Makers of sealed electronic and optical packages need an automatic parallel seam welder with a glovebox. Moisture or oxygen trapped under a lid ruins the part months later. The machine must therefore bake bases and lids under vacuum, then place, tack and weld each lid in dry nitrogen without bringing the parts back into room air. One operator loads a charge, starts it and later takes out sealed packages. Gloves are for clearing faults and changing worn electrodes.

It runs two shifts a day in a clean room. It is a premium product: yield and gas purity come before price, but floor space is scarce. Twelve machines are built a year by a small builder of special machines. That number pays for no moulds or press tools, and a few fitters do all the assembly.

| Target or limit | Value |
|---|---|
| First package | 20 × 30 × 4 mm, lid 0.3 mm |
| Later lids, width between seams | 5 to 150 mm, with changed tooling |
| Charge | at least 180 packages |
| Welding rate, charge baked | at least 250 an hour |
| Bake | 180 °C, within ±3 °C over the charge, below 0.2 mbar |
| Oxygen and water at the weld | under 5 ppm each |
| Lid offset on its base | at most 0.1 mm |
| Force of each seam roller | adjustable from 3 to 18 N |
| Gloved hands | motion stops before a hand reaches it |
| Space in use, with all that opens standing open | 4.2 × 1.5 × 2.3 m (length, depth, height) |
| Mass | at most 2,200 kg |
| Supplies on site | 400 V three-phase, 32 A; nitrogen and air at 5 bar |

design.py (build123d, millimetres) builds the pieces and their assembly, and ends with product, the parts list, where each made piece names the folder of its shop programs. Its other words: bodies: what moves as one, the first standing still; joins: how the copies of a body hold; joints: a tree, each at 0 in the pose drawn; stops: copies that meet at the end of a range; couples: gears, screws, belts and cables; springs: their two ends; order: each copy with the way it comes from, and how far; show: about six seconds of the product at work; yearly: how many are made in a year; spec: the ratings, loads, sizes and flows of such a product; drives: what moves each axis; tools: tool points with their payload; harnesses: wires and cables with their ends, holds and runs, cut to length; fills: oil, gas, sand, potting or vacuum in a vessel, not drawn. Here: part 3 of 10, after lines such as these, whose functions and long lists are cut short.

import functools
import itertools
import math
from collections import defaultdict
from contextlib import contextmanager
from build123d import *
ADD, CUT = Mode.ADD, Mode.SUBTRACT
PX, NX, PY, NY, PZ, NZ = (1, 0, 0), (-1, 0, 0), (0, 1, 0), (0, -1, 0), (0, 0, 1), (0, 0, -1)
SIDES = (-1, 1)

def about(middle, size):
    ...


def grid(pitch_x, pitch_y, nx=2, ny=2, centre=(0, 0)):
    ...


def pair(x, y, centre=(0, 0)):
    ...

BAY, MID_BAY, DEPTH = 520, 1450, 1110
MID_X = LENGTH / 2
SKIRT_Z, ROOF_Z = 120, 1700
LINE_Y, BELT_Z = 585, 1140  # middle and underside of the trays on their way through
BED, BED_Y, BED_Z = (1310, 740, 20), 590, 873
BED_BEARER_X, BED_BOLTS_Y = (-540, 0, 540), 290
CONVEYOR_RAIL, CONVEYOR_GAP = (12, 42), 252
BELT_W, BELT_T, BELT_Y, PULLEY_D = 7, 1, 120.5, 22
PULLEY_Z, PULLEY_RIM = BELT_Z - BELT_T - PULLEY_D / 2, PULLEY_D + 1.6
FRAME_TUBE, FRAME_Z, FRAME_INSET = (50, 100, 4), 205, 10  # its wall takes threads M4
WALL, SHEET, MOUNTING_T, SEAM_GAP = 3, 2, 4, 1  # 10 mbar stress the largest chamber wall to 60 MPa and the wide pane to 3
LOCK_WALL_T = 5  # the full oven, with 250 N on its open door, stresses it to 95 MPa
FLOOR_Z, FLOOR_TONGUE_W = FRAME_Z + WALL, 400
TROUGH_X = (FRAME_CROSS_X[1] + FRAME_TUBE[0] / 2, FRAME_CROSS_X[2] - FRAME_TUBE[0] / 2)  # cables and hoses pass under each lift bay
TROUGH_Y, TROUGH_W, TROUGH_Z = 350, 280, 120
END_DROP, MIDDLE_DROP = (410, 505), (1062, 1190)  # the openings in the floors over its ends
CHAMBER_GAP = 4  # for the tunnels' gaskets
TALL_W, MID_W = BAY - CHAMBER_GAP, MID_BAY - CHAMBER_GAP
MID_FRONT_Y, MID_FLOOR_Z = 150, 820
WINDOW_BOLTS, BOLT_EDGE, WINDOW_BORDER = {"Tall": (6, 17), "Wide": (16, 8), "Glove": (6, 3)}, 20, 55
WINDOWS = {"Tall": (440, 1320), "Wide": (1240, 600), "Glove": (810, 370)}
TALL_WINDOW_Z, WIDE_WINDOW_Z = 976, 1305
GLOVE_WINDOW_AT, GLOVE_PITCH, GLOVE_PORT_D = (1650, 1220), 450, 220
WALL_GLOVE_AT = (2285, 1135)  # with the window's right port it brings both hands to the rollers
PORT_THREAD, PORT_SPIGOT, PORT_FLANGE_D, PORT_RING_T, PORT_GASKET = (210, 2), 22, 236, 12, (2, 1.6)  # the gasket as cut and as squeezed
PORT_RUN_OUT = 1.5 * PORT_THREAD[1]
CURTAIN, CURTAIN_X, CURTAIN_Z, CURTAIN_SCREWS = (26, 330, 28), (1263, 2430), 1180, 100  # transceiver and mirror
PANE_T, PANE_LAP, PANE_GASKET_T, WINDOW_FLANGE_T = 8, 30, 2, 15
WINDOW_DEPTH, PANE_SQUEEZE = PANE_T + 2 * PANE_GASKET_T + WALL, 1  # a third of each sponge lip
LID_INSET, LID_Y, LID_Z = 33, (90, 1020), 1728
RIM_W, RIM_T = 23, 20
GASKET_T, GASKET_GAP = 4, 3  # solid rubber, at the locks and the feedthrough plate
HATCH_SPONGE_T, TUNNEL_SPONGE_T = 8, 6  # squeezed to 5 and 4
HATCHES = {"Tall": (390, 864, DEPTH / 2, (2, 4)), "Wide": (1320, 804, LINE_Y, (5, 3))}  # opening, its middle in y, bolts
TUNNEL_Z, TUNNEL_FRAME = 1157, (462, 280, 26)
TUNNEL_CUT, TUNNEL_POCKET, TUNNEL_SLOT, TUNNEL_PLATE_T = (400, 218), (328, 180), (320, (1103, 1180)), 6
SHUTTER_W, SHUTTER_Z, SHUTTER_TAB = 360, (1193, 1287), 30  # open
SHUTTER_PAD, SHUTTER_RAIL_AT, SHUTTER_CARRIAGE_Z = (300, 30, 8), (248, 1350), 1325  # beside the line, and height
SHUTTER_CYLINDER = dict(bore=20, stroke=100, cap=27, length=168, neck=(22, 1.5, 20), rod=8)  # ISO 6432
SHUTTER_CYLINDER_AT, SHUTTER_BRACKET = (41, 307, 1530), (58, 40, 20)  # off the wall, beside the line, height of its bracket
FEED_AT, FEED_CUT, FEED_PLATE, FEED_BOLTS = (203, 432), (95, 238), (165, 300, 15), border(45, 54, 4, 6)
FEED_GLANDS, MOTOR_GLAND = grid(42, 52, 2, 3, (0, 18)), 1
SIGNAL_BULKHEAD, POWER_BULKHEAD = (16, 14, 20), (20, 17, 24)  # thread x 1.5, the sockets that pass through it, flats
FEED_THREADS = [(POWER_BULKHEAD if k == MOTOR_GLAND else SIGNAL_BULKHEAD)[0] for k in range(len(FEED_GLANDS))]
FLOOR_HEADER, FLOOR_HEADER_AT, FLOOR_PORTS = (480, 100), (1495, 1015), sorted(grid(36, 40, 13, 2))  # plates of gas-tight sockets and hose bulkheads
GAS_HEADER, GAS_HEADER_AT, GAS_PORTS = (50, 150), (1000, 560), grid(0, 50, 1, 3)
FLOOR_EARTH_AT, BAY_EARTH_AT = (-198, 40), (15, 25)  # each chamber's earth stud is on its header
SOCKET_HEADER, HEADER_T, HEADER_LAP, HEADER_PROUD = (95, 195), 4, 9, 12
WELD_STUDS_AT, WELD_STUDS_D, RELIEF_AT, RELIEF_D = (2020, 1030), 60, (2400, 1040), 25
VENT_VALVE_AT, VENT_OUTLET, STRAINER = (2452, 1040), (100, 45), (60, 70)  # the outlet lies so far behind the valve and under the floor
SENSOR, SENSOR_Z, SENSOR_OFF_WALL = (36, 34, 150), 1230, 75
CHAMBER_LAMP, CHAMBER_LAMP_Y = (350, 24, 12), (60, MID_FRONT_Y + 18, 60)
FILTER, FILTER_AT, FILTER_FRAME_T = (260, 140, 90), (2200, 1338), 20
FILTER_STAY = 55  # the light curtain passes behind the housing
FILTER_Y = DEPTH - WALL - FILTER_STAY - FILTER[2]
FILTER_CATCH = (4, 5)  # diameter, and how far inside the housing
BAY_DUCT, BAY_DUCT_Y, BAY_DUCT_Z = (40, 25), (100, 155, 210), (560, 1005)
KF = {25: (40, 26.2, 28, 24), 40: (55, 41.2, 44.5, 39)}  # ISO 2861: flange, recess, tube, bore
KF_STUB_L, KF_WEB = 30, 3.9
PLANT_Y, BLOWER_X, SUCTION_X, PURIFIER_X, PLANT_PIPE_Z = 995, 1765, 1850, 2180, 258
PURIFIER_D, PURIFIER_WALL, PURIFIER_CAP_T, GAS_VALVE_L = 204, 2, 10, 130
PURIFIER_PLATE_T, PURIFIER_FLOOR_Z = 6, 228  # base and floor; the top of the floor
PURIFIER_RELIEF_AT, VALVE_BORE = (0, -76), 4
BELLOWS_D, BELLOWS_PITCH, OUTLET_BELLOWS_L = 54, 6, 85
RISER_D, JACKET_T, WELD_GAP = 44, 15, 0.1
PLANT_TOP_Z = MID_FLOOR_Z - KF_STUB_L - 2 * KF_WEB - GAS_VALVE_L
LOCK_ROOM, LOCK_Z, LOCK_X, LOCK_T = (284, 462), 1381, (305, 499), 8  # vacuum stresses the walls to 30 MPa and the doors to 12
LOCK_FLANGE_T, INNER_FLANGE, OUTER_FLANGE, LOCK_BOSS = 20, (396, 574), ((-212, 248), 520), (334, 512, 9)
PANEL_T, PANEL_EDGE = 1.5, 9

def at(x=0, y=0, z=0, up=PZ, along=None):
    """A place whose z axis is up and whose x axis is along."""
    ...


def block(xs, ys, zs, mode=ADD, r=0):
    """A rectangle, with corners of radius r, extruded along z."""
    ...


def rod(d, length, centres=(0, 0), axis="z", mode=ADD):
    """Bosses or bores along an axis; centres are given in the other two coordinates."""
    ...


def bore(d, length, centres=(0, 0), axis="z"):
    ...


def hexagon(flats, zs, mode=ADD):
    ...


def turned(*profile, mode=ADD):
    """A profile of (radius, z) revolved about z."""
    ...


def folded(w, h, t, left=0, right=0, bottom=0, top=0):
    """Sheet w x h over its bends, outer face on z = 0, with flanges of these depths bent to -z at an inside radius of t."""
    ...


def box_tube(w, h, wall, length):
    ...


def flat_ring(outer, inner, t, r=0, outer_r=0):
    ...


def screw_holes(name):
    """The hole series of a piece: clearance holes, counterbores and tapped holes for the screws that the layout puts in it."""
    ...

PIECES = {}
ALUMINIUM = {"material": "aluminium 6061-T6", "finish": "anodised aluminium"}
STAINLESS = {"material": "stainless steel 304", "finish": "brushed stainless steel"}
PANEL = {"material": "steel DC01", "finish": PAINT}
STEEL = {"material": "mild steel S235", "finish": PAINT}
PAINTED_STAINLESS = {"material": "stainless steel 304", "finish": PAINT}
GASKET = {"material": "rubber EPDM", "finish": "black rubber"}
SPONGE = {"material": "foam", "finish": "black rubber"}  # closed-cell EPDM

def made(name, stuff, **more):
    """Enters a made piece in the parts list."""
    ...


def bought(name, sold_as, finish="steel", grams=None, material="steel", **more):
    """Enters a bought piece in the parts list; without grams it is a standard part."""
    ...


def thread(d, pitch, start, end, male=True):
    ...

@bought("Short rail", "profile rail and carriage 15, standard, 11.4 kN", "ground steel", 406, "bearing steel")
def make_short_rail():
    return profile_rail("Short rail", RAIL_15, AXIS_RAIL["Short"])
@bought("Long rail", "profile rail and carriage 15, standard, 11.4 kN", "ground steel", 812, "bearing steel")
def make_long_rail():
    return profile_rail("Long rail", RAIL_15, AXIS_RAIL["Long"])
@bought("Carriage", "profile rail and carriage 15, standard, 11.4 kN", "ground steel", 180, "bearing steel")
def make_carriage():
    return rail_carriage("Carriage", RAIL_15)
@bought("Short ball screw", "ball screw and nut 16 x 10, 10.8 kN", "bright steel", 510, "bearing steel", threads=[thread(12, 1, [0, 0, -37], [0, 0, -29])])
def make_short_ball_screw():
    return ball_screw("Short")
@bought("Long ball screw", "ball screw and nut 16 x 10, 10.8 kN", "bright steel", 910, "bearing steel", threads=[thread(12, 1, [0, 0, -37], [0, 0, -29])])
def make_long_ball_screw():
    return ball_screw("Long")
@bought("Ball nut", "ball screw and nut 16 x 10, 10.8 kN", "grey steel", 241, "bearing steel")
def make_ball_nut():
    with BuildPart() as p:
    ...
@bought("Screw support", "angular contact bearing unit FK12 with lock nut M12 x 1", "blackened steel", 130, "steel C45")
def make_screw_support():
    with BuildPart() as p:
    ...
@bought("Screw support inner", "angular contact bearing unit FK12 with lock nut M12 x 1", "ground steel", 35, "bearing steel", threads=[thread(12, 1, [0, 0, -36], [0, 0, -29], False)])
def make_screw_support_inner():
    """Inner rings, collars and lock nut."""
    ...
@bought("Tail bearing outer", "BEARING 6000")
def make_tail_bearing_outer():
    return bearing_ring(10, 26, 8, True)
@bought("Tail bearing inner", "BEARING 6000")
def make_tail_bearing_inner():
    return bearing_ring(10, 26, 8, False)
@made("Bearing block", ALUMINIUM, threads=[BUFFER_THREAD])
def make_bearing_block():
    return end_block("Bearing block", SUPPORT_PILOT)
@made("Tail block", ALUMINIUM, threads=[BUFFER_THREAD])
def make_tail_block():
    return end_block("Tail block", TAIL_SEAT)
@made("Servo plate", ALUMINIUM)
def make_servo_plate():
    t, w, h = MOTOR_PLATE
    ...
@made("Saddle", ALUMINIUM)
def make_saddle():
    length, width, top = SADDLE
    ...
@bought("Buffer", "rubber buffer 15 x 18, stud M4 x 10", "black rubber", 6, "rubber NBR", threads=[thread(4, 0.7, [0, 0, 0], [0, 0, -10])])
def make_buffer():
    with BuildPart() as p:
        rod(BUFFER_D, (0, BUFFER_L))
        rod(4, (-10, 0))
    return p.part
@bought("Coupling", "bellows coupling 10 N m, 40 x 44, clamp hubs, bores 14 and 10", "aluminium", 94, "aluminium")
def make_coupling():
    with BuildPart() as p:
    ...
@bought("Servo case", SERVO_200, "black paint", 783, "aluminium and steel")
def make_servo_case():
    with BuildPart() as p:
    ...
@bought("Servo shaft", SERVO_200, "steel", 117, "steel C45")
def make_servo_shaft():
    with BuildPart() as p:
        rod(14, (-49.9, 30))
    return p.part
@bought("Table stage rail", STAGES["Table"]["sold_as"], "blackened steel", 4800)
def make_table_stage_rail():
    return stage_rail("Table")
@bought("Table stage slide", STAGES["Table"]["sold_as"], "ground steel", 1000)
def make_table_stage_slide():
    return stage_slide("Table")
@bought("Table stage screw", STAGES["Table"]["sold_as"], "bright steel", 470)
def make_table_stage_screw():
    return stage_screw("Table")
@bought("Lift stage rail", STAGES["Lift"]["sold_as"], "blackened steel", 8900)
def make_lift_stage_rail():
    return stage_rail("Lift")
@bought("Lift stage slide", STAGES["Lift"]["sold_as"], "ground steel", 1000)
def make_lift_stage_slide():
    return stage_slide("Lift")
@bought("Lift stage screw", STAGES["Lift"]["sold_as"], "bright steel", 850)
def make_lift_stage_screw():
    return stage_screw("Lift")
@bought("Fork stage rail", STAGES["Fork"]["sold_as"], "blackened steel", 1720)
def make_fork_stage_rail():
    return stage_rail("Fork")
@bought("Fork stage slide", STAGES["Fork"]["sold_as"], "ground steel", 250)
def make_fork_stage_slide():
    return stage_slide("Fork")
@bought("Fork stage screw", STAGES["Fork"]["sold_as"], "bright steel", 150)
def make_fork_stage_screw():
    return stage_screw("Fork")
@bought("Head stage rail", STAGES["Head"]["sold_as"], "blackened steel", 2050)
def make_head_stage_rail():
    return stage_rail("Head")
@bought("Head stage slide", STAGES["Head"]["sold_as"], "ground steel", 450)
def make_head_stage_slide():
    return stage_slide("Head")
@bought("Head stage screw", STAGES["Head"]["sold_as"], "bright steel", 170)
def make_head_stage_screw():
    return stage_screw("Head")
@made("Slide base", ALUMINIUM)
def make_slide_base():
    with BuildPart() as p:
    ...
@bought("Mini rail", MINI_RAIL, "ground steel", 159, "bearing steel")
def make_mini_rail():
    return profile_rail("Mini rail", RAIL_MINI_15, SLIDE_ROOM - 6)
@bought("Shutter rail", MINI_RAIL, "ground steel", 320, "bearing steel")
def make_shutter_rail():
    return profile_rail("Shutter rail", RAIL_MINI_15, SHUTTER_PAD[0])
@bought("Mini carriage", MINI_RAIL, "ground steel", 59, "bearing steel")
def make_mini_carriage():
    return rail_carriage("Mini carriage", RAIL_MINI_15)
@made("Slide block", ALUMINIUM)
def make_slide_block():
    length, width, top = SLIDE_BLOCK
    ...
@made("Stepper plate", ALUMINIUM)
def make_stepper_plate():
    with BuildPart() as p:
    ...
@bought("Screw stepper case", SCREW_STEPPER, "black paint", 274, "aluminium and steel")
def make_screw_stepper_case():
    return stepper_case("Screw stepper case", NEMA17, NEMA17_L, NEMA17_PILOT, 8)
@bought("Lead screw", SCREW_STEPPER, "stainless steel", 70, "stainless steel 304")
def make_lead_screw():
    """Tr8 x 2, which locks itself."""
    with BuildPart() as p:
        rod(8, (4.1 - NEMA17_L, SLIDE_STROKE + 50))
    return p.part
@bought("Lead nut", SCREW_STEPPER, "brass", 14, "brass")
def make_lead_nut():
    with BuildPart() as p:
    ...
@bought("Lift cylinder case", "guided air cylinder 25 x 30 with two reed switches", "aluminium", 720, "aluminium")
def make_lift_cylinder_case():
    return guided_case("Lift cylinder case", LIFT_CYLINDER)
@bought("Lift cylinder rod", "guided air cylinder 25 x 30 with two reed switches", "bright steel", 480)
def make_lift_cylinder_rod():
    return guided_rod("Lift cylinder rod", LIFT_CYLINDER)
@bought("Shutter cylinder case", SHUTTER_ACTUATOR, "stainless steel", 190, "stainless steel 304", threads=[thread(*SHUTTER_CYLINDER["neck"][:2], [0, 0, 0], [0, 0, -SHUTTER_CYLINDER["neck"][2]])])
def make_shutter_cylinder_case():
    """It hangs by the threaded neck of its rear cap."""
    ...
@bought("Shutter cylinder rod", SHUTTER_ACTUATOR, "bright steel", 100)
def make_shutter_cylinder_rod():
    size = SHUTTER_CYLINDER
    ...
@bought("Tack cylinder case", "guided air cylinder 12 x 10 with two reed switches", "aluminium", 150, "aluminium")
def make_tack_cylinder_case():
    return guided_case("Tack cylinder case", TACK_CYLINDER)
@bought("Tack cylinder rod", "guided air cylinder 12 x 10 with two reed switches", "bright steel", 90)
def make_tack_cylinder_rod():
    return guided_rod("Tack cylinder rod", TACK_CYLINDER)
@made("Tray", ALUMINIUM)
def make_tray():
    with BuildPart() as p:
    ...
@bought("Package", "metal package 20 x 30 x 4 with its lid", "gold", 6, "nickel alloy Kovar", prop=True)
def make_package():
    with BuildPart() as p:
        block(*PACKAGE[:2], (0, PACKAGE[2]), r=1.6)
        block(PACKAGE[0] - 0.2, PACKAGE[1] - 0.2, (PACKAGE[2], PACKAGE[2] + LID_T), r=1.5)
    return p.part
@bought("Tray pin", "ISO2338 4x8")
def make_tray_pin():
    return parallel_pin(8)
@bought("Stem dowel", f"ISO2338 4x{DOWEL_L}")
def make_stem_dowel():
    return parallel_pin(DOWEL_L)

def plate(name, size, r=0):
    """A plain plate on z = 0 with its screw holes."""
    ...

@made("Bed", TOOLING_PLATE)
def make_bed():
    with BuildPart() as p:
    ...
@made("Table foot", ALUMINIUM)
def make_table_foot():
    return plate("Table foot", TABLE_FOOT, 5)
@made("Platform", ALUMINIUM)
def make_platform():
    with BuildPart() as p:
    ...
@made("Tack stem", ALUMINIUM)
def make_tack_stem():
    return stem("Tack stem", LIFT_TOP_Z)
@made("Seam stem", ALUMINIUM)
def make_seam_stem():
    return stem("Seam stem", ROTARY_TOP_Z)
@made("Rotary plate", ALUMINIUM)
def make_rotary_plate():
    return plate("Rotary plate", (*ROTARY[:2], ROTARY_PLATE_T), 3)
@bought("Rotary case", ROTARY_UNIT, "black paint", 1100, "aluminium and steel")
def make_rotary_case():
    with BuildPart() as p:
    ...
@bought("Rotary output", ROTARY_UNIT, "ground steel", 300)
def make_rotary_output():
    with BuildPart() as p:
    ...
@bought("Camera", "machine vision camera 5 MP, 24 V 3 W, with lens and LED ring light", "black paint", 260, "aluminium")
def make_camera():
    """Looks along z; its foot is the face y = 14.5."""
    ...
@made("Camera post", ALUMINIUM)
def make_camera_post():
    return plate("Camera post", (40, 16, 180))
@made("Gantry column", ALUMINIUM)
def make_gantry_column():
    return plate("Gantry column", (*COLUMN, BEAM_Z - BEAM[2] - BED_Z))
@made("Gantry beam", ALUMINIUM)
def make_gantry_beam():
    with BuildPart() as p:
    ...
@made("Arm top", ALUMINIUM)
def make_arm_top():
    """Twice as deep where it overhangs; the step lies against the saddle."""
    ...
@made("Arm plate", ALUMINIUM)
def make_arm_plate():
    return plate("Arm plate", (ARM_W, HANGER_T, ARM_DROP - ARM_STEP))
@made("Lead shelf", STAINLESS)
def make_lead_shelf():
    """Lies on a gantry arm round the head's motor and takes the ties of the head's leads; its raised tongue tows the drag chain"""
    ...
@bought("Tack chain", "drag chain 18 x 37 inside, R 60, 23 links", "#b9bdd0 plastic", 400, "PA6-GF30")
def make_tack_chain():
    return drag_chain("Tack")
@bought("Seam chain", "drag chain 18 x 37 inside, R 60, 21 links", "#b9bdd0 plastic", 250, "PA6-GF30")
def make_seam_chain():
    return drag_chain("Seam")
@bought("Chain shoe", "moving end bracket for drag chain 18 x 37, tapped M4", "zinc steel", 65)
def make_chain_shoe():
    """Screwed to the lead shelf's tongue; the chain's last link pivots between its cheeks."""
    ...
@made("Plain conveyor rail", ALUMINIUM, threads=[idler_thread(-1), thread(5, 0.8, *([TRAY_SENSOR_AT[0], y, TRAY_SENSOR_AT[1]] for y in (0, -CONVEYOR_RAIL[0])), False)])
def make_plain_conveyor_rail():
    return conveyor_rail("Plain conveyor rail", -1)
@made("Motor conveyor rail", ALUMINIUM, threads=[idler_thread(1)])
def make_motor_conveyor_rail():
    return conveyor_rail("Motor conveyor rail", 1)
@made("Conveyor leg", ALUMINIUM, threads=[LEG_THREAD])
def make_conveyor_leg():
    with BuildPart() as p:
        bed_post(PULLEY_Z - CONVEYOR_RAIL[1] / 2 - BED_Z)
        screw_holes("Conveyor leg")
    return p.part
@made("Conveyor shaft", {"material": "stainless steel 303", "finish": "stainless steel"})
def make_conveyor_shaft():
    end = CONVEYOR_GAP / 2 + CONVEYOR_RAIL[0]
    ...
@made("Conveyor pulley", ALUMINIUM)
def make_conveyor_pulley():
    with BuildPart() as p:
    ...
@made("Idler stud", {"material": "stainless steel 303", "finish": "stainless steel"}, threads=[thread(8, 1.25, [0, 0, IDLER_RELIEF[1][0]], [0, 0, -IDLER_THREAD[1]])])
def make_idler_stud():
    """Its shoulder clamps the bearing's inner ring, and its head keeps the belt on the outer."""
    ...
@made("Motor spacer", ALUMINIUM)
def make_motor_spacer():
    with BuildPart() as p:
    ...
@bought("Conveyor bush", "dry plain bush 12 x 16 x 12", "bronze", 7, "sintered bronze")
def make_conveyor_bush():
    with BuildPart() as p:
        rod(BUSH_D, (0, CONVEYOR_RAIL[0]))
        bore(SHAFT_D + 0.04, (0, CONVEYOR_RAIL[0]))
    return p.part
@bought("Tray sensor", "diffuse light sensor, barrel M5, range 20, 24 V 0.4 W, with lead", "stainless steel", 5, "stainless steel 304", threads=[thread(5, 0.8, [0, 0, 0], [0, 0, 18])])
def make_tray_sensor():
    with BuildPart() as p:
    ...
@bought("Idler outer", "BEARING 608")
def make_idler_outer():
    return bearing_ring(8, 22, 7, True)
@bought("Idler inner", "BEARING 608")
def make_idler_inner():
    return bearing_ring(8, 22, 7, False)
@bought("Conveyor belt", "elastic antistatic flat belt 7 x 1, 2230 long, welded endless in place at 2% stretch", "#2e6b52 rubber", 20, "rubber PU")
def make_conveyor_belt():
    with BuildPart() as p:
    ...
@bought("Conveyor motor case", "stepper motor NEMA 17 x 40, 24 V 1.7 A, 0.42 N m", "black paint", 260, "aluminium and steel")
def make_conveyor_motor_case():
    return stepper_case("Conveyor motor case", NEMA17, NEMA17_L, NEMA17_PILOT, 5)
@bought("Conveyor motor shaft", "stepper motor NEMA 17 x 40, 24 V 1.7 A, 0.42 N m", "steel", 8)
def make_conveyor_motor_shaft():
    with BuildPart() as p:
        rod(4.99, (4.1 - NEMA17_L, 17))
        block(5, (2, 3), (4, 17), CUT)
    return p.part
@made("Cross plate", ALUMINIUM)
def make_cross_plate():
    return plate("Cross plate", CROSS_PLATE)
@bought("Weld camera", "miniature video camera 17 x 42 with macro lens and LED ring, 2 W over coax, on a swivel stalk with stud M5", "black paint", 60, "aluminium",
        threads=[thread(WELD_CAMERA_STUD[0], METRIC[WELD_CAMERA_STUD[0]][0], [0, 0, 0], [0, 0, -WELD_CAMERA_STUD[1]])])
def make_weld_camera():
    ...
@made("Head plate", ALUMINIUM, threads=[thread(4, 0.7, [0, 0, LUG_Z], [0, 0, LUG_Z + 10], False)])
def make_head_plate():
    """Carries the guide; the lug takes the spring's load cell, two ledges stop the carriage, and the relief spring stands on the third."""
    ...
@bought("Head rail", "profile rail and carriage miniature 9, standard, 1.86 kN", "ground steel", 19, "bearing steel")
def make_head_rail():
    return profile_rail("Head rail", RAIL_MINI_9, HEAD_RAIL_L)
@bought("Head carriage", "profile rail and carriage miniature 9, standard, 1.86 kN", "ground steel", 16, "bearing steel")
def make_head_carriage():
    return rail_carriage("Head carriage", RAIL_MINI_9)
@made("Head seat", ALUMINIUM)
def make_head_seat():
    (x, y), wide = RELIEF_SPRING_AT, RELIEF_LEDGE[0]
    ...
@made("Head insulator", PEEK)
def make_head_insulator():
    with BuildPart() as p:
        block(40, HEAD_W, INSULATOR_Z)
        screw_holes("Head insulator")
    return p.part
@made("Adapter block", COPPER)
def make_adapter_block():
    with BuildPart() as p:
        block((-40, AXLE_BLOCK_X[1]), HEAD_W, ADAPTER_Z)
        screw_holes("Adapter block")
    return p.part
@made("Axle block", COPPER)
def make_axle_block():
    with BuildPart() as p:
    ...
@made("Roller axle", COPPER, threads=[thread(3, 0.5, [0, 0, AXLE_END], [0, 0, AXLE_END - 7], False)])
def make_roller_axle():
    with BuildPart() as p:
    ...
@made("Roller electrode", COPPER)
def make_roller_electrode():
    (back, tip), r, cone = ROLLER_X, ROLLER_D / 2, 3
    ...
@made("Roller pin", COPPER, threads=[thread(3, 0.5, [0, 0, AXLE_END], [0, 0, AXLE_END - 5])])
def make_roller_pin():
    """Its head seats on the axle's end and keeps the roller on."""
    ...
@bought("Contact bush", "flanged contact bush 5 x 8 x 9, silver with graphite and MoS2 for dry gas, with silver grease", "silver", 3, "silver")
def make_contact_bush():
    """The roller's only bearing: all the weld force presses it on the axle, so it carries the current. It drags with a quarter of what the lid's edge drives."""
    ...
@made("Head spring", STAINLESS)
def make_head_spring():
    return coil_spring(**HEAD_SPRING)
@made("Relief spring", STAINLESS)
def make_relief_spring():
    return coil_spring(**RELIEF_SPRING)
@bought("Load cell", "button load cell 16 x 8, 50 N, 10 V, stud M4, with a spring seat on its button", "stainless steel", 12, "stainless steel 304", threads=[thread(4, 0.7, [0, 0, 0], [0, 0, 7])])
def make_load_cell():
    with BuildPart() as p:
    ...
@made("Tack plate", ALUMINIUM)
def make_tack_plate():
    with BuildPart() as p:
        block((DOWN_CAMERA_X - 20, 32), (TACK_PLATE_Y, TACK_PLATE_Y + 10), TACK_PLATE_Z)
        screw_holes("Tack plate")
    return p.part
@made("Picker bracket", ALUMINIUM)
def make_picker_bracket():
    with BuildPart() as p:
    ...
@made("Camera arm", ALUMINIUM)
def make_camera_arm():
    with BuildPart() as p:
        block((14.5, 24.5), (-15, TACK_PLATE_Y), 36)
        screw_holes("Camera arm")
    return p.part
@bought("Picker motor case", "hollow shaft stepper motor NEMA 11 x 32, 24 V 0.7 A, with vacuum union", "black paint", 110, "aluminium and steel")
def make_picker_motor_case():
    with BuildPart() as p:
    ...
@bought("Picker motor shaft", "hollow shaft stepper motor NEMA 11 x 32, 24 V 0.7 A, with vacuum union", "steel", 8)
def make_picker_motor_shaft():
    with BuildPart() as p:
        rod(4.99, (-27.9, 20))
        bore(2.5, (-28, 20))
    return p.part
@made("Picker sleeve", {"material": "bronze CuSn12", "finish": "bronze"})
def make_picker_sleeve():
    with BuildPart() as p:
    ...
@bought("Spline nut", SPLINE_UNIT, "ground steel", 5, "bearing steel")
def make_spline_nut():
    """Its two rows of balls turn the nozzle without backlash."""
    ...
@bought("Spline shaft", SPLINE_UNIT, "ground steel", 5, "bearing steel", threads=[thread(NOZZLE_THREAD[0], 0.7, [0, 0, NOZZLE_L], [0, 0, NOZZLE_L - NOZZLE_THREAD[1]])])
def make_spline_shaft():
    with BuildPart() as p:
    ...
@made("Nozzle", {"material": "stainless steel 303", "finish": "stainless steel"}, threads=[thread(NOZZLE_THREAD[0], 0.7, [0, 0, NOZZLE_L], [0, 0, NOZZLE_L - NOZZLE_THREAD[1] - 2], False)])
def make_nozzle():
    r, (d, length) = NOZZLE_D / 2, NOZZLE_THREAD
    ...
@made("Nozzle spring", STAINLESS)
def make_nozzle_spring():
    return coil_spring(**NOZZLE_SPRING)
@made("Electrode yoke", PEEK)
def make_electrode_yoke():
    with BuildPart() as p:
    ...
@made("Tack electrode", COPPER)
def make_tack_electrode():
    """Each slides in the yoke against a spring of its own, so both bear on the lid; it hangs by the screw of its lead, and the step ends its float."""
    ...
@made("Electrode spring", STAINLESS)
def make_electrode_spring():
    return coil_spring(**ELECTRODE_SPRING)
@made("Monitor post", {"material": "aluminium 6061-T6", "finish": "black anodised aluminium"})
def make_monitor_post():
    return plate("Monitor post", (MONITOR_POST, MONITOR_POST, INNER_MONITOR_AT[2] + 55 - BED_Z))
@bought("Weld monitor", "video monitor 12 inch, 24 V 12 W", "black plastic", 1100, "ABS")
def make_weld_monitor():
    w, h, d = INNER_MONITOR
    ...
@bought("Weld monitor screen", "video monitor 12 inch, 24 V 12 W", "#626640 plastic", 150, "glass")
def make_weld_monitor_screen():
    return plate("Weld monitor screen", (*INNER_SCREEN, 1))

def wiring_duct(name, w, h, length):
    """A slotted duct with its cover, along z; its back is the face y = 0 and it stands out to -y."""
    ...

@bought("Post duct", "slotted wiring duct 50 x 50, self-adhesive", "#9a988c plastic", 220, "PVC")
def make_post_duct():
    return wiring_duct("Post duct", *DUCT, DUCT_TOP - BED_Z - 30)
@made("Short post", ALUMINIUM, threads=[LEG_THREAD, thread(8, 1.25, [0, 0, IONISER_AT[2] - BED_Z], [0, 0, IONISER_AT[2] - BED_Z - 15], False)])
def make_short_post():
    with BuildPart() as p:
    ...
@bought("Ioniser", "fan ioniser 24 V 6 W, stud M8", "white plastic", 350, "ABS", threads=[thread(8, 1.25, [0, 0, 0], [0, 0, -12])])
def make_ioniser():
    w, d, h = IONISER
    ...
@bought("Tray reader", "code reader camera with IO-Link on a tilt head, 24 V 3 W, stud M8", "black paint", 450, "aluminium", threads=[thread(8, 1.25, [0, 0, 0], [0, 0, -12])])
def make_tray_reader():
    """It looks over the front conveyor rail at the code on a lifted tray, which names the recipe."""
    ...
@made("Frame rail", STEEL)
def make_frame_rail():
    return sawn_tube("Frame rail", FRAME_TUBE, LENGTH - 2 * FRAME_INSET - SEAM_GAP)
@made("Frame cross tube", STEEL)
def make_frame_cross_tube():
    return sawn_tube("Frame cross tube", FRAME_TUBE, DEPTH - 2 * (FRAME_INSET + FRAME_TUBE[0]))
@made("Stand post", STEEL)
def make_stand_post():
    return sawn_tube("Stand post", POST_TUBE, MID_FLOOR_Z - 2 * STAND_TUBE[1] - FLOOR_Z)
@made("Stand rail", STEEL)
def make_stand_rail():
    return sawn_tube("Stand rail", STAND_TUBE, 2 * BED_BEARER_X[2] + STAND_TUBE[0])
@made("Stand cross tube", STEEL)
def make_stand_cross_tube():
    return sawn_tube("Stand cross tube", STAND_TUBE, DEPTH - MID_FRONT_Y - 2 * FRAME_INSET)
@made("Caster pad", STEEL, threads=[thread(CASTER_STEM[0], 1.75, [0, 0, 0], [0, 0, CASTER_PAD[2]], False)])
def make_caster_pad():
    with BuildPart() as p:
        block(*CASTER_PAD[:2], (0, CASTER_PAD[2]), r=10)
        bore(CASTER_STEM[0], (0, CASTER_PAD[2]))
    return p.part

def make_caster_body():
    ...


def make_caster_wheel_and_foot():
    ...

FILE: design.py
@bought("Middle caster", "levelling caster 750 kg, black, wheel 63, stem M12 x 15", "black paint", 1200, "aluminium", threads=PIECES["Caster body"]["threads"])
def make_middle_caster():
    with BuildPart() as p:
        add([make_caster_body(), make_caster_wheel_and_foot()])
    return p.part


def floor_plate(name, w, d, drops, tongues=0):
    with BuildPart() as p:
        block(w, d, (0, WALL))
        if tongues:  # the cabinet's front and rear are stitched to them
            block(tongues, DEPTH - 2 * SHEET, (0, WALL))
        for xs, y in drops:
            block(xs, about(y, TROUGH_W - 20), (0, WALL), CUT, r=15)
        screw_holes(name)
    return p.part


END_FLOOR_X = BAY / 2 + 7


@made("End floor", STEEL)
def make_end_floor():
    return floor_plate("End floor", BAY - 16, DEPTH - 70, [(tuple(x - END_FLOOR_X for x in END_DROP), TROUGH_Y - DEPTH / 2)], FLOOR_TONGUE_W)


@made("Middle floor", STEEL)
def make_middle_floor():
    return floor_plate("Middle floor", MID_W, DEPTH - 2 * FRAME_INSET, [(tuple(side * (x - MID_X) for x in MIDDLE_DROP), side * (TROUGH_Y - DEPTH / 2)) for side in SIDES])


@made("Cable trough", PANEL)
def make_cable_trough():
    with BuildPart() as p:
        folded(TROUGH_X[1] - TROUGH_X[0], TROUGH_W, PANEL_T, bottom=FRAME_Z - TROUGH_Z - 2, top=FRAME_Z - TROUGH_Z - 2)
        screw_holes("Cable trough")
    return p.part


@made("Kick plate", PANEL)
def make_kick_plate():
    with BuildPart() as p:
        folded(BAY - SEAM_GAP, FRAME_Z - SEAM_GAP - SKIRT_Z, 1.5, left=FRAME_INSET, right=FRAME_INSET)
    return p.part


# ---- Chambers: TIG welded from inside, brushed and passivated
def window_clear(kind):
    return tuple(s - 2 * WINDOW_BORDER for s in WINDOWS[kind])


def wall(name, w, h, *openings, ports=(), t=WALL):
    """A chamber plate; an opening is (size, middle), a port (diameter, middle)."""
    with BuildPart() as p:
        block(w, h, (0, t))
        for (across, high), (x, y) in openings:
            block(about(x, across), about(y, high), (0, t), CUT, r=3)
        for d, middle in ports:
            bore(d, (0, t), middle)
        screw_holes(name)
    return p.part


TALL_Z, TALL_H = (FRAME_Z + ROOF_Z) / 2, ROOF_Z - FRAME_Z
MID_Z, MID_H = (MID_FLOOR_Z + ROOF_Z) / 2, ROOF_Z - MID_FLOOR_Z
MID_Y, MID_D = (MID_FRONT_Y + DEPTH) / 2, DEPTH - MID_FRONT_Y


@made("Tall front wall", PAINTED_STAINLESS)
def make_tall_front_wall():
    return wall("Tall front wall", BAY - SEAM_GAP, TALL_H, (window_clear("Tall"), (0, TALL_WINDOW_Z - TALL_Z)))


@made("Tall rear wall", PAINTED_STAINLESS)
def make_tall_rear_wall():
    return wall("Tall rear wall", BAY - SEAM_GAP, TALL_H)


@made("Tall floor", STAINLESS)
def make_tall_floor():
    return wall("Tall floor", TALL_W, DEPTH - 2 * WALL)


@made("Tall roof", PAINTED_STAINLESS)
def make_tall_roof():
    return wall("Tall roof", TALL_W, DEPTH - 2 * WALL, (HATCHES["Tall"][:2], (0, 0)))


@made("Lock wall", STAINLESS)
def make_lock_wall():
    return wall("Lock wall", DEPTH - 2 * WALL, TALL_H - 2 * WALL, ((LOCK_BOSS[0] + 2, LOCK_BOSS[1] + 2), (LINE_Y - DEPTH / 2, LOCK_Z - TALL_Z)), t=LOCK_WALL_T)


TALL_TUNNEL = (TUNNEL_CUT, (LINE_Y - DEPTH / 2, TUNNEL_Z - TALL_Z))


def header_cut(size):
    return tuple(s - 2 * HEADER_LAP for s in size)


def on_tunnel_wall(middle, side):
    """A place of the loading side (1), or the one that it is turned into (-1)."""
    return LINE_Y + side * (middle[0] - LINE_Y) - DEPTH / 2, middle[1] - TALL_Z


@made("Load tunnel wall", STAINLESS)
def make_load_tunnel_wall():
    return wall("Load tunnel wall", DEPTH - 2 * WALL, TALL_H - 2 * WALL, TALL_TUNNEL, (header_cut(GAS_HEADER), on_tunnel_wall(GAS_HEADER_AT, 1)), (FEED_CUT, on_tunnel_wall(FEED_AT, 1)))


@made("Unload tunnel wall", STAINLESS)
def make_unload_tunnel_wall():
    return wall("Unload tunnel wall", DEPTH - 2 * WALL, TALL_H - 2 * WALL, TALL_TUNNEL, (header_cut(GAS_HEADER), on_tunnel_wall(GAS_HEADER_AT, -1)), (header_cut(SOCKET_HEADER), on_tunnel_wall(FEED_AT, -1)))


@made("Middle front wall", PAINTED_STAINLESS)
def make_middle_front_wall():
    return wall("Middle front wall", MID_W, MID_H, (window_clear("Wide"), (0, WIDE_WINDOW_Z - MID_Z)))


@made("Middle rear wall", STAINLESS)
def make_middle_rear_wall():
    return wall("Middle rear wall", MID_W, MID_H, (window_clear("Glove"), (GLOVE_WINDOW_AT[0] - MID_X, GLOVE_WINDOW_AT[1] - MID_Z)),
                ports=[(PORT_THREAD[0] + 1, (WALL_GLOVE_AT[0] - MID_X, WALL_GLOVE_AT[1] - MID_Z))])


@made("Middle side wall", STAINLESS)
def make_middle_side_wall():
    return wall("Middle side wall", MID_D - 2 * WALL, MID_H - 2 * WALL, (TUNNEL_FRAME[:2], (LINE_Y - MID_Y, TUNNEL_Z - MID_Z)))


@made("Middle chamber floor", STAINLESS)
def make_middle_chamber_floor():
    ports = [(KF[40][3], (SUCTION_X, PLANT_Y)), (KF[40][3], (PURIFIER_X, PLANT_Y)), (WELD_STUDS_D + 0.3, WELD_STUDS_AT), (RELIEF_D + 0.3, RELIEF_AT), (RELIEF_D + 0.3, VENT_VALVE_AT)]
    header = (header_cut(FLOOR_HEADER), (FLOOR_HEADER_AT[0] - MID_X, FLOOR_HEADER_AT[1] - MID_Y))
    return wall("Middle chamber floor", MID_W, MID_D - 2 * WALL, header, ports=[(d, (x - MID_X, y - MID_Y)) for d, (x, y) in ports])


@made("Middle roof", PAINTED_STAINLESS)
def make_middle_roof():
    return wall("Middle roof", MID_W, MID_D - 2 * WALL, (HATCHES["Wide"][:2], (0, HATCHES["Wide"][2] - MID_Y)))


@made("Foot bar", STAINLESS)
def make_foot_bar():
    return plate("Foot bar", (440, 30, 25))


@made("Bed bearer", STAINLESS)
def make_bed_bearer():
    return plate("Bed bearer", (30, 2 * BED_BOLTS_Y + 40, BED_Z - BED[2] - MID_FLOOR_Z - WALL))


# ---- Windows
def pane_size(kind):
    return tuple(s + 2 * PANE_LAP for s in window_clear(kind))


def ring(name, outer, inner, t, outer_r=0):
    with BuildPart() as p:
        flat_ring(outer, inner, t, 3, outer_r)
        screw_holes(name)
    return p.part


def flat_gasket(name, outer, inner, gap=GASKET_GAP, t=GASKET_T, r=0):
    """Cut from sheet that is thicker than the gap which it seals."""
    with BuildPart() as p:
        block(*outer, about(gap / 2, t), r=r)
        block(*inner, about(gap / 2, t), CUT, r=3)
        screw_holes(name)
    return p.part


def window_flange(kind):
    """Welded inside the wall; its tapped holes are blind."""
    return ring(f"{kind} window flange", WINDOWS[kind], tuple(s - 3.5 * BOLT_EDGE for s in WINDOWS[kind]), WINDOW_FLANGE_T)

def window_gasket(kind):
    """A channel round the pane's edge; the bolts locate its back."""
    lips = (-PANE_SQUEEZE, PANE_T + 2 * PANE_GASKET_T + PANE_SQUEEZE)
    with BuildPart() as p:
        block(*(s + 2 * PANE_GASKET_T for s in pane_size(kind)), lips)
        block(*window_clear(kind), lips, CUT)
        block(*pane_size(kind), (PANE_GASKET_T, PANE_GASKET_T + PANE_T), CUT)
    return p.part


def window_pane(kind):
    with BuildPart() as p:
        block(*pane_size(kind), (0, PANE_T), r=5)
        if kind == "Glove":
            bore(PORT_THREAD[0] + 0.6, (0, PANE_T), pair(GLOVE_PITCH / 2, 0))
    return p.part


def window_frame(kind):
    with BuildPart() as p:
        folded(*WINDOWS[kind], WALL, *[WINDOW_DEPTH] * 4)
        block(*window_clear(kind), (-WALL, 0), CUT, r=3)
        screw_holes(f"{kind} window frame")
    return p.part


POLYCARBONATE = {"material": "PC", "finish": "clear"}  # the panes are also the guards of the axes; a light curtain covers the glove ports


@made("Tall window flange", STAINLESS)
def make_tall_window_flange():
    return window_flange("Tall")


@bought("Tall window gasket", "glazing channel of EPDM sponge for 8 mm panes, 3.4 m joined to a ring", "black rubber", 340, "foam")
def make_tall_window_gasket():
    return window_gasket("Tall")


@made("Tall window pane", POLYCARBONATE)
def make_tall_window_pane():
    return window_pane("Tall")


@made("Tall window frame", PANEL)
def make_tall_window_frame():
    return window_frame("Tall")


@made("Wide window flange", STAINLESS)
def make_wide_window_flange():
    return window_flange("Wide")


@bought("Wide window gasket", "glazing channel of EPDM sponge for 8 mm panes, 3.5 m joined to a ring", "black rubber", 350, "foam")
def make_wide_window_gasket():
    return window_gasket("Wide")


@made("Wide window pane", POLYCARBONATE)
def make_wide_window_pane():
    return window_pane("Wide")


@made("Wide window frame", PANEL)
def make_wide_window_frame():
    return window_frame("Wide")


@made("Glove window flange", STAINLESS)
def make_glove_window_flange():
    return window_flange("Glove")


@bought("Glove window gasket", "glazing channel of EPDM sponge for 8 mm panes, 2.2 m joined to a ring", "black rubber", 220, "foam")
def make_glove_window_gasket():
    return window_gasket("Glove")


@made("Glove window pane", POLYCARBONATE)
def make_glove_window_pane():
    return window_pane("Glove")


@made("Glove window frame", PANEL)
def make_glove_window_frame():
    return window_frame("Glove")


@made("Glove port", ALUMINIUM, threads=[thread(*PORT_THREAD, [0, 0, -PORT_RUN_OUT], [0, 0, -PORT_SPIGOT])])
def make_glove_port():
    r = GLOVE_PORT_D / 2
    with BuildPart() as p:
        turned((r - 10, -PORT_SPIGOT), (PORT_THREAD[0] / 2, -PORT_SPIGOT), (PORT_THREAD[0] / 2, 0), (PORT_FLANGE_D / 2, 0), (PORT_FLANGE_D / 2, 6), (r, 6), (r, 40), (r - 10, 40))
        for z in (14, 26):  # for the glove's bead and its O-ring
            turned((r - 3, z), (r, z), (r, z + 6), (r - 3, z + 6), mode=CUT)
    return p.part


@made("Port ring", ALUMINIUM, threads=[thread(*PORT_THREAD, [0, 0, 0], [0, 0, PORT_RING_T], False)])
def make_port_ring():
    """Screwed on from inside, it draws the glove port's flange onto its gasket."""
    with BuildPart() as p:
        rod(PORT_FLANGE_D, (0, PORT_RING_T))
        bore(PORT_THREAD[0], (0, PORT_RING_T))
        for side in SIDES:  # for a hook spanner
            bore(6, (side * (PORT_FLANGE_D / 2 - 6), side * PORT_FLANGE_D / 2), (0, PORT_RING_T / 2), "x")
    return p.part


@made("Port gasket", GASKET)
def make_port_gasket():
    zs = about(PORT_GASKET[1] / 2, PORT_GASKET[0])
    with BuildPart() as p:
        rod(PORT_FLANGE_D - 6, zs)
        bore(PORT_THREAD[0] + 0.6, zs)
    return p.part


@bought("Light curtain", "safety light curtain type 4, 14 mm resolution, 300 high, transceiver 24 V 3 W", "#e0b820 paint", 330, "aluminium")
def make_light_curtain():
    """A hand or a slack glove inside the ports stops all drives."""
    return plate("Light curtain", CURTAIN, 3)


@bought("Curtain mirror", "passive mirror bar, 300 high", "#e0b820 paint", 280, "aluminium")
def make_curtain_mirror():
    return plate("Curtain mirror", CURTAIN, 3)


@made("Mirror pad", STAINLESS)
def make_mirror_pad():
    return plate("Mirror pad", (CURTAIN[0], 2 * CURTAIN_SCREWS + 30, WINDOW_FLANGE_T))


@bought("Glove", "butyl glove 0.4 x 800 for a port of 220, with clamp ring, folded in its port", "black rubber", 300, "rubber")
def make_glove():
    r = GLOVE_PORT_D / 2
    with BuildPart() as p:
        turned((r, 8), (r + 3, 8), (r + 3, 42), (r - 14, 42), (r - 30, 2), (50, 12), (42, 67), (0, 72), (0, 70), (40, 65), (48, 10), (r - 29, 0), (r - 12, 40), (r, 40))
    return p.part


# ---- Roof hatches
def rim_size(kind):
    return tuple(s + 2 * RIM_W for s in HATCHES[kind][:2])


def roof_lid(kind, bay):
    """Its skirt lands on the roof and so sets the gasket's squeeze."""
    with BuildPart() as p:
        folded(bay - 2 * LID_INSET, LID_Y[1] - LID_Y[0], WALL, *[LID_Z - ROOF_Z] * 4)
        screw_holes(f"{kind} roof lid")
    return p.part


LID_GASKET_T = LID_Z - ROOF_Z - RIM_T - WALL


@made("Tall hatch rim", STAINLESS)
def make_tall_hatch_rim():
    return ring("Tall hatch rim", rim_size("Tall"), HATCHES["Tall"][:2], RIM_T)


@made("Tall hatch gasket", SPONGE)
def make_tall_hatch_gasket():
    return flat_gasket("Tall hatch gasket", rim_size("Tall"), HATCHES["Tall"][:2], LID_GASKET_T, HATCH_SPONGE_T)


@made("Tall roof lid", PAINTED_STAINLESS)
def make_tall_roof_lid():
    return roof_lid("Tall", BAY)


@made("Wide hatch rim", STAINLESS)
def make_wide_hatch_rim():
    return ring("Wide hatch rim", rim_size("Wide"), HATCHES["Wide"][:2], RIM_T)


@made("Wide hatch gasket", SPONGE)
def make_wide_hatch_gasket():
    return flat_gasket("Wide hatch gasket", rim_size("Wide"), HATCHES["Wide"][:2], LID_GASKET_T, HATCH_SPONGE_T)


@made("Wide roof lid", PAINTED_STAINLESS)
def make_wide_roof_lid():
    return roof_lid("Wide", MID_BAY)


# ---- Tunnels, feedthrough plate and what hangs on the walls
def tunnel_frame(name):
    return ring(name, TUNNEL_FRAME[:2], TUNNEL_POCKET, TUNNEL_FRAME[2] - TUNNEL_PLATE_T, 3)


@made("Tunnel plate", STAINLESS)
def make_tunnel_plate():
    """Closes the frame but for the slot that the trays pass."""
    with BuildPart() as p:
        block(TUNNEL_POCKET[0] + 50, TUNNEL_POCKET[1] + 50, (-TUNNEL_PLATE_T, 0), r=5)
        block(TUNNEL_SLOT[0], tuple(z - TUNNEL_Z for z in TUNNEL_SLOT[1]), (-TUNNEL_PLATE_T, 0), CUT, r=3)
    return p.part


@made("Load tunnel frame", STAINLESS)
def make_load_tunnel_frame():
    return tunnel_frame("Load tunnel frame")


@made("Unload tunnel frame", STAINLESS)
def make_unload_tunnel_frame():
    return tunnel_frame("Unload tunnel frame")


@made("Tunnel gasket", SPONGE)
def make_tunnel_gasket():
    return flat_gasket("Tunnel gasket", TUNNEL_FRAME[:2], TUNNEL_CUT, CHAMBER_GAP, TUNNEL_SPONGE_T)


@made("Shutter pad", STAINLESS)
def make_shutter_pad():
    return plate("Shutter pad", SHUTTER_PAD)


@made("Shutter bracket", STAINLESS, threads=[thread(*SHUTTER_CYLINDER["neck"][:2], [0, 0, 0], [0, 0, SHUTTER_BRACKET[2]], False)])
def make_shutter_bracket():
    length, w, t = SHUTTER_BRACKET
    with BuildPart() as p:
        block((-SHUTTER_CYLINDER_AT[0], length - SHUTTER_CYLINDER_AT[0]), w, (0, t))
        fillet(p.edges().filter_by(Axis.Z).group_by(Axis.X)[-1], 8)
        bore(SHUTTER_CYLINDER["neck"][0], (0, t))
    return p.part


@made("Shutter", STAINLESS)
def make_shutter():
    """Its notches close round the conveyor's rails; the arm at its side takes the carriage, and the cylinder's rod on a tab."""
    h, middle, rail_y, rod_y = SHUTTER_Z[1] - SHUTTER_Z[0], sum(SHUTTER_Z) / 2, -SHUTTER_RAIL_AT[0], -SHUTTER_CYLINDER_AT[1]
    notch_top = PULLEY_Z + CONVEYOR_RAIL[1] / 2 + 1 + SHUTTER_CYLINDER["stroke"] - middle
    with BuildPart() as tab:
        folded(SHUTTER_TAB, 40, SHEET, top=SHUTTER_TAB)
    with BuildPart() as p:
        block(SHUTTER_W, h, (-SHEET, 0), r=4)
        block((0, rod_y), (h / 2 - 40, h / 2 - 4 * SHEET), (-SHEET, 0))
        block(about(rail_y, 36), (h / 2 - 40, SHUTTER_CARRIAGE_Z - middle + 18), (-SHEET, 0), r=4)
        with Locations((rod_y, h / 2 - 20)):
            add(tab.part)
        for side in SIDES:
            block((side * (BELT_Y - BELT_W / 2 - 1), side * (CONVEYOR_GAP / 2 + CONVEYOR_RAIL[0] + 1)), (-h, notch_top), (-SHEET, 0), CUT, r=1)
        screw_holes("Shutter")
    return p.part


@made("Feedthrough plate", ALUMINIUM, threads=[thread(d, 1.5, [x, y, 0], [x, y, FEED_PLATE[2]], False) for d, (x, y) in zip(FEED_THREADS, FEED_GLANDS)])
def make_feedthrough_plate():
    with BuildPart() as p:
        block(*FEED_PLATE[:2], (0, FEED_PLATE[2]), r=6)
        for d, centre in zip(FEED_THREADS, FEED_GLANDS):
            bore(d, (0, FEED_PLATE[2]), centre)
        screw_holes("Feedthrough plate")
    return p.part


@made("Feedthrough gasket", GASKET)
def make_feedthrough_gasket():
    return flat_gasket("Feedthrough gasket", FEED_PLATE[:2], FEED_CUT)


def bulkhead_thread(size):
    return [thread(size[0], 1.5, [0, 0, 0], [0, 0, -FEED_PLATE[2]])]


def bulkhead_connector(d, socket, flats):
    with BuildPart() as p:
        rod(d, (-FEED_PLATE[2], 0))
        rod(socket, (-28, 30))
        hexagon(flats, (0, 6))
    return p.part


@bought("Feedthrough", "gas-tight bulkhead connector M16 x 1.5, M12 signal sockets 30 V 5 A", "nickel", 45, "brass", threads=bulkhead_thread(SIGNAL_BULKHEAD))
def make_feedthrough():
    return bulkhead_connector(*SIGNAL_BULKHEAD)


@bought("Motor feedthrough", "gas-tight bulkhead connector M20 x 1.5, M17 power sockets 630 V 9 A with leading earth", "nickel", 80, "brass", threads=bulkhead_thread(POWER_BULKHEAD))
def make_motor_feedthrough():
    return bulkhead_connector(*POWER_BULKHEAD)


def header_plate(size, ports, earth=None):
    with BuildPart() as p:
        block(*size, (0, HEADER_T), r=8)
        rod(20, (-HEADER_PROUD, HEADER_PROUD), ports)
        if earth:
            rod(6, (0, HEADER_T + 12), earth)
    return p.part


@bought("Floor header", "hermetic weld-in connector plate, 12 sockets M12, 7 power sockets M17 630 V, 7 hose bulkheads and an earth terminal M6", "stainless steel", 2200, "stainless steel 304")
def make_floor_header():
    return header_plate(FLOOR_HEADER, FLOOR_PORTS, FLOOR_EARTH_AT)


@bought("Socket header", "hermetic weld-in connector plate, 5 sockets M12 and a power socket M17 630 V", "stainless steel", 750, "stainless steel 304")
def make_socket_header():
    return header_plate(SOCKET_HEADER, FEED_GLANDS)


@bought("Gas header", "weld-in plate with 3 hose bulkheads and an earth terminal M6", "stainless steel", 330, "stainless steel 304")
def make_gas_header():
    return header_plate(GAS_HEADER, GAS_PORTS, BAY_EARTH_AT)


WELD_STUDS, WELD_STUD_PROUD = pair(16, 0), 40


@bought("Weld feedthrough", "weld-in power feedthrough, two copper studs 16 in ceramic with M8 terminals, 400 A", "stainless steel", 420, "stainless steel 304")
def make_weld_feedthrough():
    with BuildPart() as p:
        rod(WELD_STUDS_D, (-WALL, 0))
        rod(WELD_STUDS_D + 12, (0, 3))
        rod(24, WELD_STUD_PROUD, WELD_STUDS)
        rod(16, 2 * WELD_STUD_PROUD, WELD_STUDS)
        rod(8, 2 * WELD_STUD_PROUD + 24, WELD_STUDS)
        screw_holes("Weld feedthrough")
    return p.part


@bought("Relief valve", "weld-in pressure and vacuum relief valve DN20 with metal seats, opens at +9 and -4 mbar", "stainless steel", 260, "stainless steel 304")
def make_relief_valve():
    """It serves all three chambers: the shutters are baffles, and gas passes them along the conveyor's rails. A pump that draws on an unseated gate gets no further than -8 mbar."""
    with BuildPart() as p:
        turned((10, -WALL), (RELIEF_D / 2, -WALL), (RELIEF_D / 2, 0), (15, 0), (15, 20), (24, 26), (24, 50), (0, 50), (0, 30), (10, 30))
    return p.part


@bought("Vent valve", "weld-in solenoid valve DN20, shut without current, outlet KF25, 24 V 8 W", "stainless steel", 720, "stainless steel 304")
def make_vent_valve():
    """It opens above 6 mbar, as the purge valve does under 3; the building's exhaust is clamped to its outlet."""
    reach, z = VENT_OUTLET
    with BuildPart() as p:
        rod(RELIEF_D, (-WALL, 0))
        rod(30, (0, z))
        block(40, 40, about(z, 50), r=4)
        rod(36, (z, z + 65))
        rod(KF[25][2], (8 - reach, 0), (0, z), "y")
        bore(20, (-WALL, z + 14))
        bore(KF[25][3], (-reach, 0), (0, z), "y")
        kf_flange(25, at(0, -reach, z, NY))
    return p.part


@bought("Suction strainer", "weld-on strainer basket 60 x 70, mesh 0.2", "stainless steel", 90, "stainless steel 304")
def make_suction_strainer():
    """Keeps dropped lids out of the blower. Its mesh is drawn as slots"""
    d, h = STRAINER
    with BuildPart() as p:
        rod(d, (0, h))
        bore(d - 3, (0, h - 1.5))
        for y, z in grid(d / 2 + 5, 6, 2, 10, (0, h / 2)):
            block(d, about(y, d / 2), about(z, 2), CUT)
    return p.part


@bought("Gas sensor", "oxygen, dew point and pressure transmitter 24 V 2 W", "#d8b020 plastic", 300, "ABS")
def make_gas_sensor():
    w, d, h = SENSOR
    with BuildPart() as p:
        block(w, d, h, r=7)
        rod(24, h + 36)
        screw_holes("Gas sensor")
    return p.part


@made("Sensor bracket", STAINLESS)
def make_sensor_bracket():
    return plate("Sensor bracket", (SENSOR_OFF_WALL + 15, 80, WALL))


FILTER_PORT_D, FILTER_PORT_AT = RISER_D + WELD_GAP, (PURIFIER_X - FILTER_AT[0], FILTER_Y - PLANT_Y)


@made("Filter housing", STAINLESS)
def make_filter_housing():
    """Welded over the riser; its mouth is on z = 0."""
    w, h, deep = FILTER
    with BuildPart() as p:
        box_tube(w, h, WALL, (-deep, 0))
        bore(FILTER_PORT_D, (-h / 2, 0), FILTER_PORT_AT, "y")
        bore(FILTER_CATCH[0] + 0.2, w, (0, -FILTER_CATCH[1]), "x")
    return p.part


@made("Filter back", STAINLESS)
def make_filter_back():
    """Closes the housing; its flange stays it to the rear wall, over the light curtain"""
    with BuildPart() as p:
        folded(FILTER[0], FILTER[1] + 4 * WALL, WALL, top=FILTER_STAY)
    return p.part


@bought("Gas filter", "H13 filter cassette 260 x 140 with sealing spigot and two spring catches", "white plastic", 320, "PP")
def make_gas_filter():
    w, h, _ = FILTER
    d, inside = FILTER_CATCH
    with BuildPart() as p:
        block(w, h, (0, FILTER_FRAME_T), r=2 * WALL)
        block(w - 2 * WALL - 0.2, h - 2 * WALL - 0.2, (-2 * inside, 0), r=WALL)
        rod(d, w - 2 * WALL + 1.2, (0, -inside), "x")
        for zs in ((-2 * inside, 6), (8, FILTER_FRAME_T)):  # the medium lies between
            block(w - 50, h - 30, zs, CUT)
    return p.part


RISER_L = FILTER_AT[1] - FILTER[1] / 2 + 15 - MID_FLOOR_Z - WALL


@made("Riser pipe", STAINLESS)
def make_riser_pipe():
    with BuildPart() as p:
        rod(RISER_D, (0, RISER_L))
        bore(RISER_D - 4, (0, RISER_L))
    return p.part


@bought("Bay duct", "slotted wiring duct 40 x 25, self-adhesive", "#4a4a4c plastic", 170, "PVC")
def make_bay_duct():
    return wiring_duct("Bay duct", *BAY_DUCT, BAY_DUCT_Z[1] - BAY_DUCT_Z[0])


@made("Duct ledge", STAINLESS)
def make_duct_ledge():
    with BuildPart() as p:
        folded(170, 36, SHEET, top=22)
    return p.part


@bought("Chamber lamp", "LED bar 24 V 10 W, 350 long, self-adhesive", "white plastic", 110, "PC")
def make_chamber_lamp():
    return plate("Chamber lamp", CHAMBER_LAMP, 4)


# ---- KF fittings
def kf_flange(size, place=Location()):
    """A flange with its face on z = 0 of place, looking to +z."""
    outside, recess, tube, inside = (s / 2 for s in KF[size])
    with BuildPart() as p:
        turned((inside, -8), (tube, -8), (tube, -3 - (outside - tube) * math.tan(math.radians(15))), (outside, -3), (outside, 0), (recess, 0), (recess, -2.5), (inside, -2.5))
    add(place * p.part)


def kf_stub(size):
    with BuildPart() as p:
        rod(KF[size][2], (-KF_STUB_L, -8))
        bore(KF[size][3], (-KF_STUB_L, 0))
        kf_flange(size)
    return p.part


def kf_ring(size):
    outside, recess, _, inside = KF[size]
    with BuildPart() as p:
        rod(recess - 0.2, KF_WEB + 4)
        rod(outside - 2, KF_WEB)
        bore(inside, KF_WEB + 4)
    return p.part


def kf_clamp(size, side):
    """One jaw of the clamp ring; the one on the +y side has the wing nut."""
    outside, tube, slope = KF[size][0] / 2, KF[size][2] / 2 + 1.5, math.tan(math.radians(15))
    root, mouth = KF_WEB / 2 + 3 - 2.2 * slope, KF_WEB / 2 + 3 + (outside - tube) * slope
    with BuildPart() as p:
        turned((tube, -8), (outside + 7, -8), (outside + 7, 8), (tube, 8), (tube, mouth), (outside + 2.2, root), (outside + 2.2, -root), (tube, -mouth))
        block((outside + 4, outside + 18), 20, 14)
        block((-outside - 12, -outside - 4), 16, 10)
        rod(5, (0, 24), (outside + 12, 0), "y")
        block(about(outside + 12, 22), (16, 27), 4)
        block(8 * outside, (side * 0.02, -side * 4 * outside), 16, CUT)
    return p.part


@made("KF25 stub", STAINLESS)
def make_kf25_stub():
    return kf_stub(25)


@bought("KF25 ring", "centring ring KF25 with FKM O-ring, squeezed", "black rubber", 11, "stainless steel 304")
def make_kf25_ring():
    return kf_ring(25)


@bought("KF25 clamp", "hinged clamp ring for KF25 with wing nut", "aluminium", 35, "aluminium")
def make_kf25_clamp():
    return kf_clamp(25, 1)


@bought("KF25 clamp jaw", "hinged clamp ring for KF25 with wing nut", "aluminium", 25, "aluminium")
def make_kf25_clamp_jaw():
    return kf_clamp(25, -1)


@made("KF40 stub", STAINLESS)
def make_kf40_stub():
    return kf_stub(40)


@bought("KF40 ring", "centring ring KF40 with FKM O-ring, squeezed", "black rubber", 17, "stainless steel 304")
def make_kf40_ring():
    return kf_ring(40)


@bought("KF40 clamp", "hinged clamp ring for KF40 with wing nut", "aluminium", 45, "aluminium")
def make_kf40_clamp():
    return kf_clamp(40, 1)


@bought("KF40 clamp jaw", "hinged clamp ring for KF40 with wing nut", "aluminium", 35, "aluminium")
def make_kf40_clamp_jaw():
    return kf_clamp(40, -1)


# ---- Gas plant
PURIFIER_Z = FLOOR_Z + PURIFIER_PLATE_T
PURIFIER_H = PLANT_TOP_Z - OUTLET_BELLOWS_L - PURIFIER_CAP_T - PURIFIER_Z
PURIFIER_PORT_Z, PURIFIER_DRAIN_Z = PLANT_PIPE_Z - PURIFIER_Z, PURIFIER_FLOOR_Z + VALVE_BORE / 2 - PURIFIER_Z
VALVE_BOSS, VALVE_BOSS_X = (22, 16), PURIFIER_D / 2 - 4
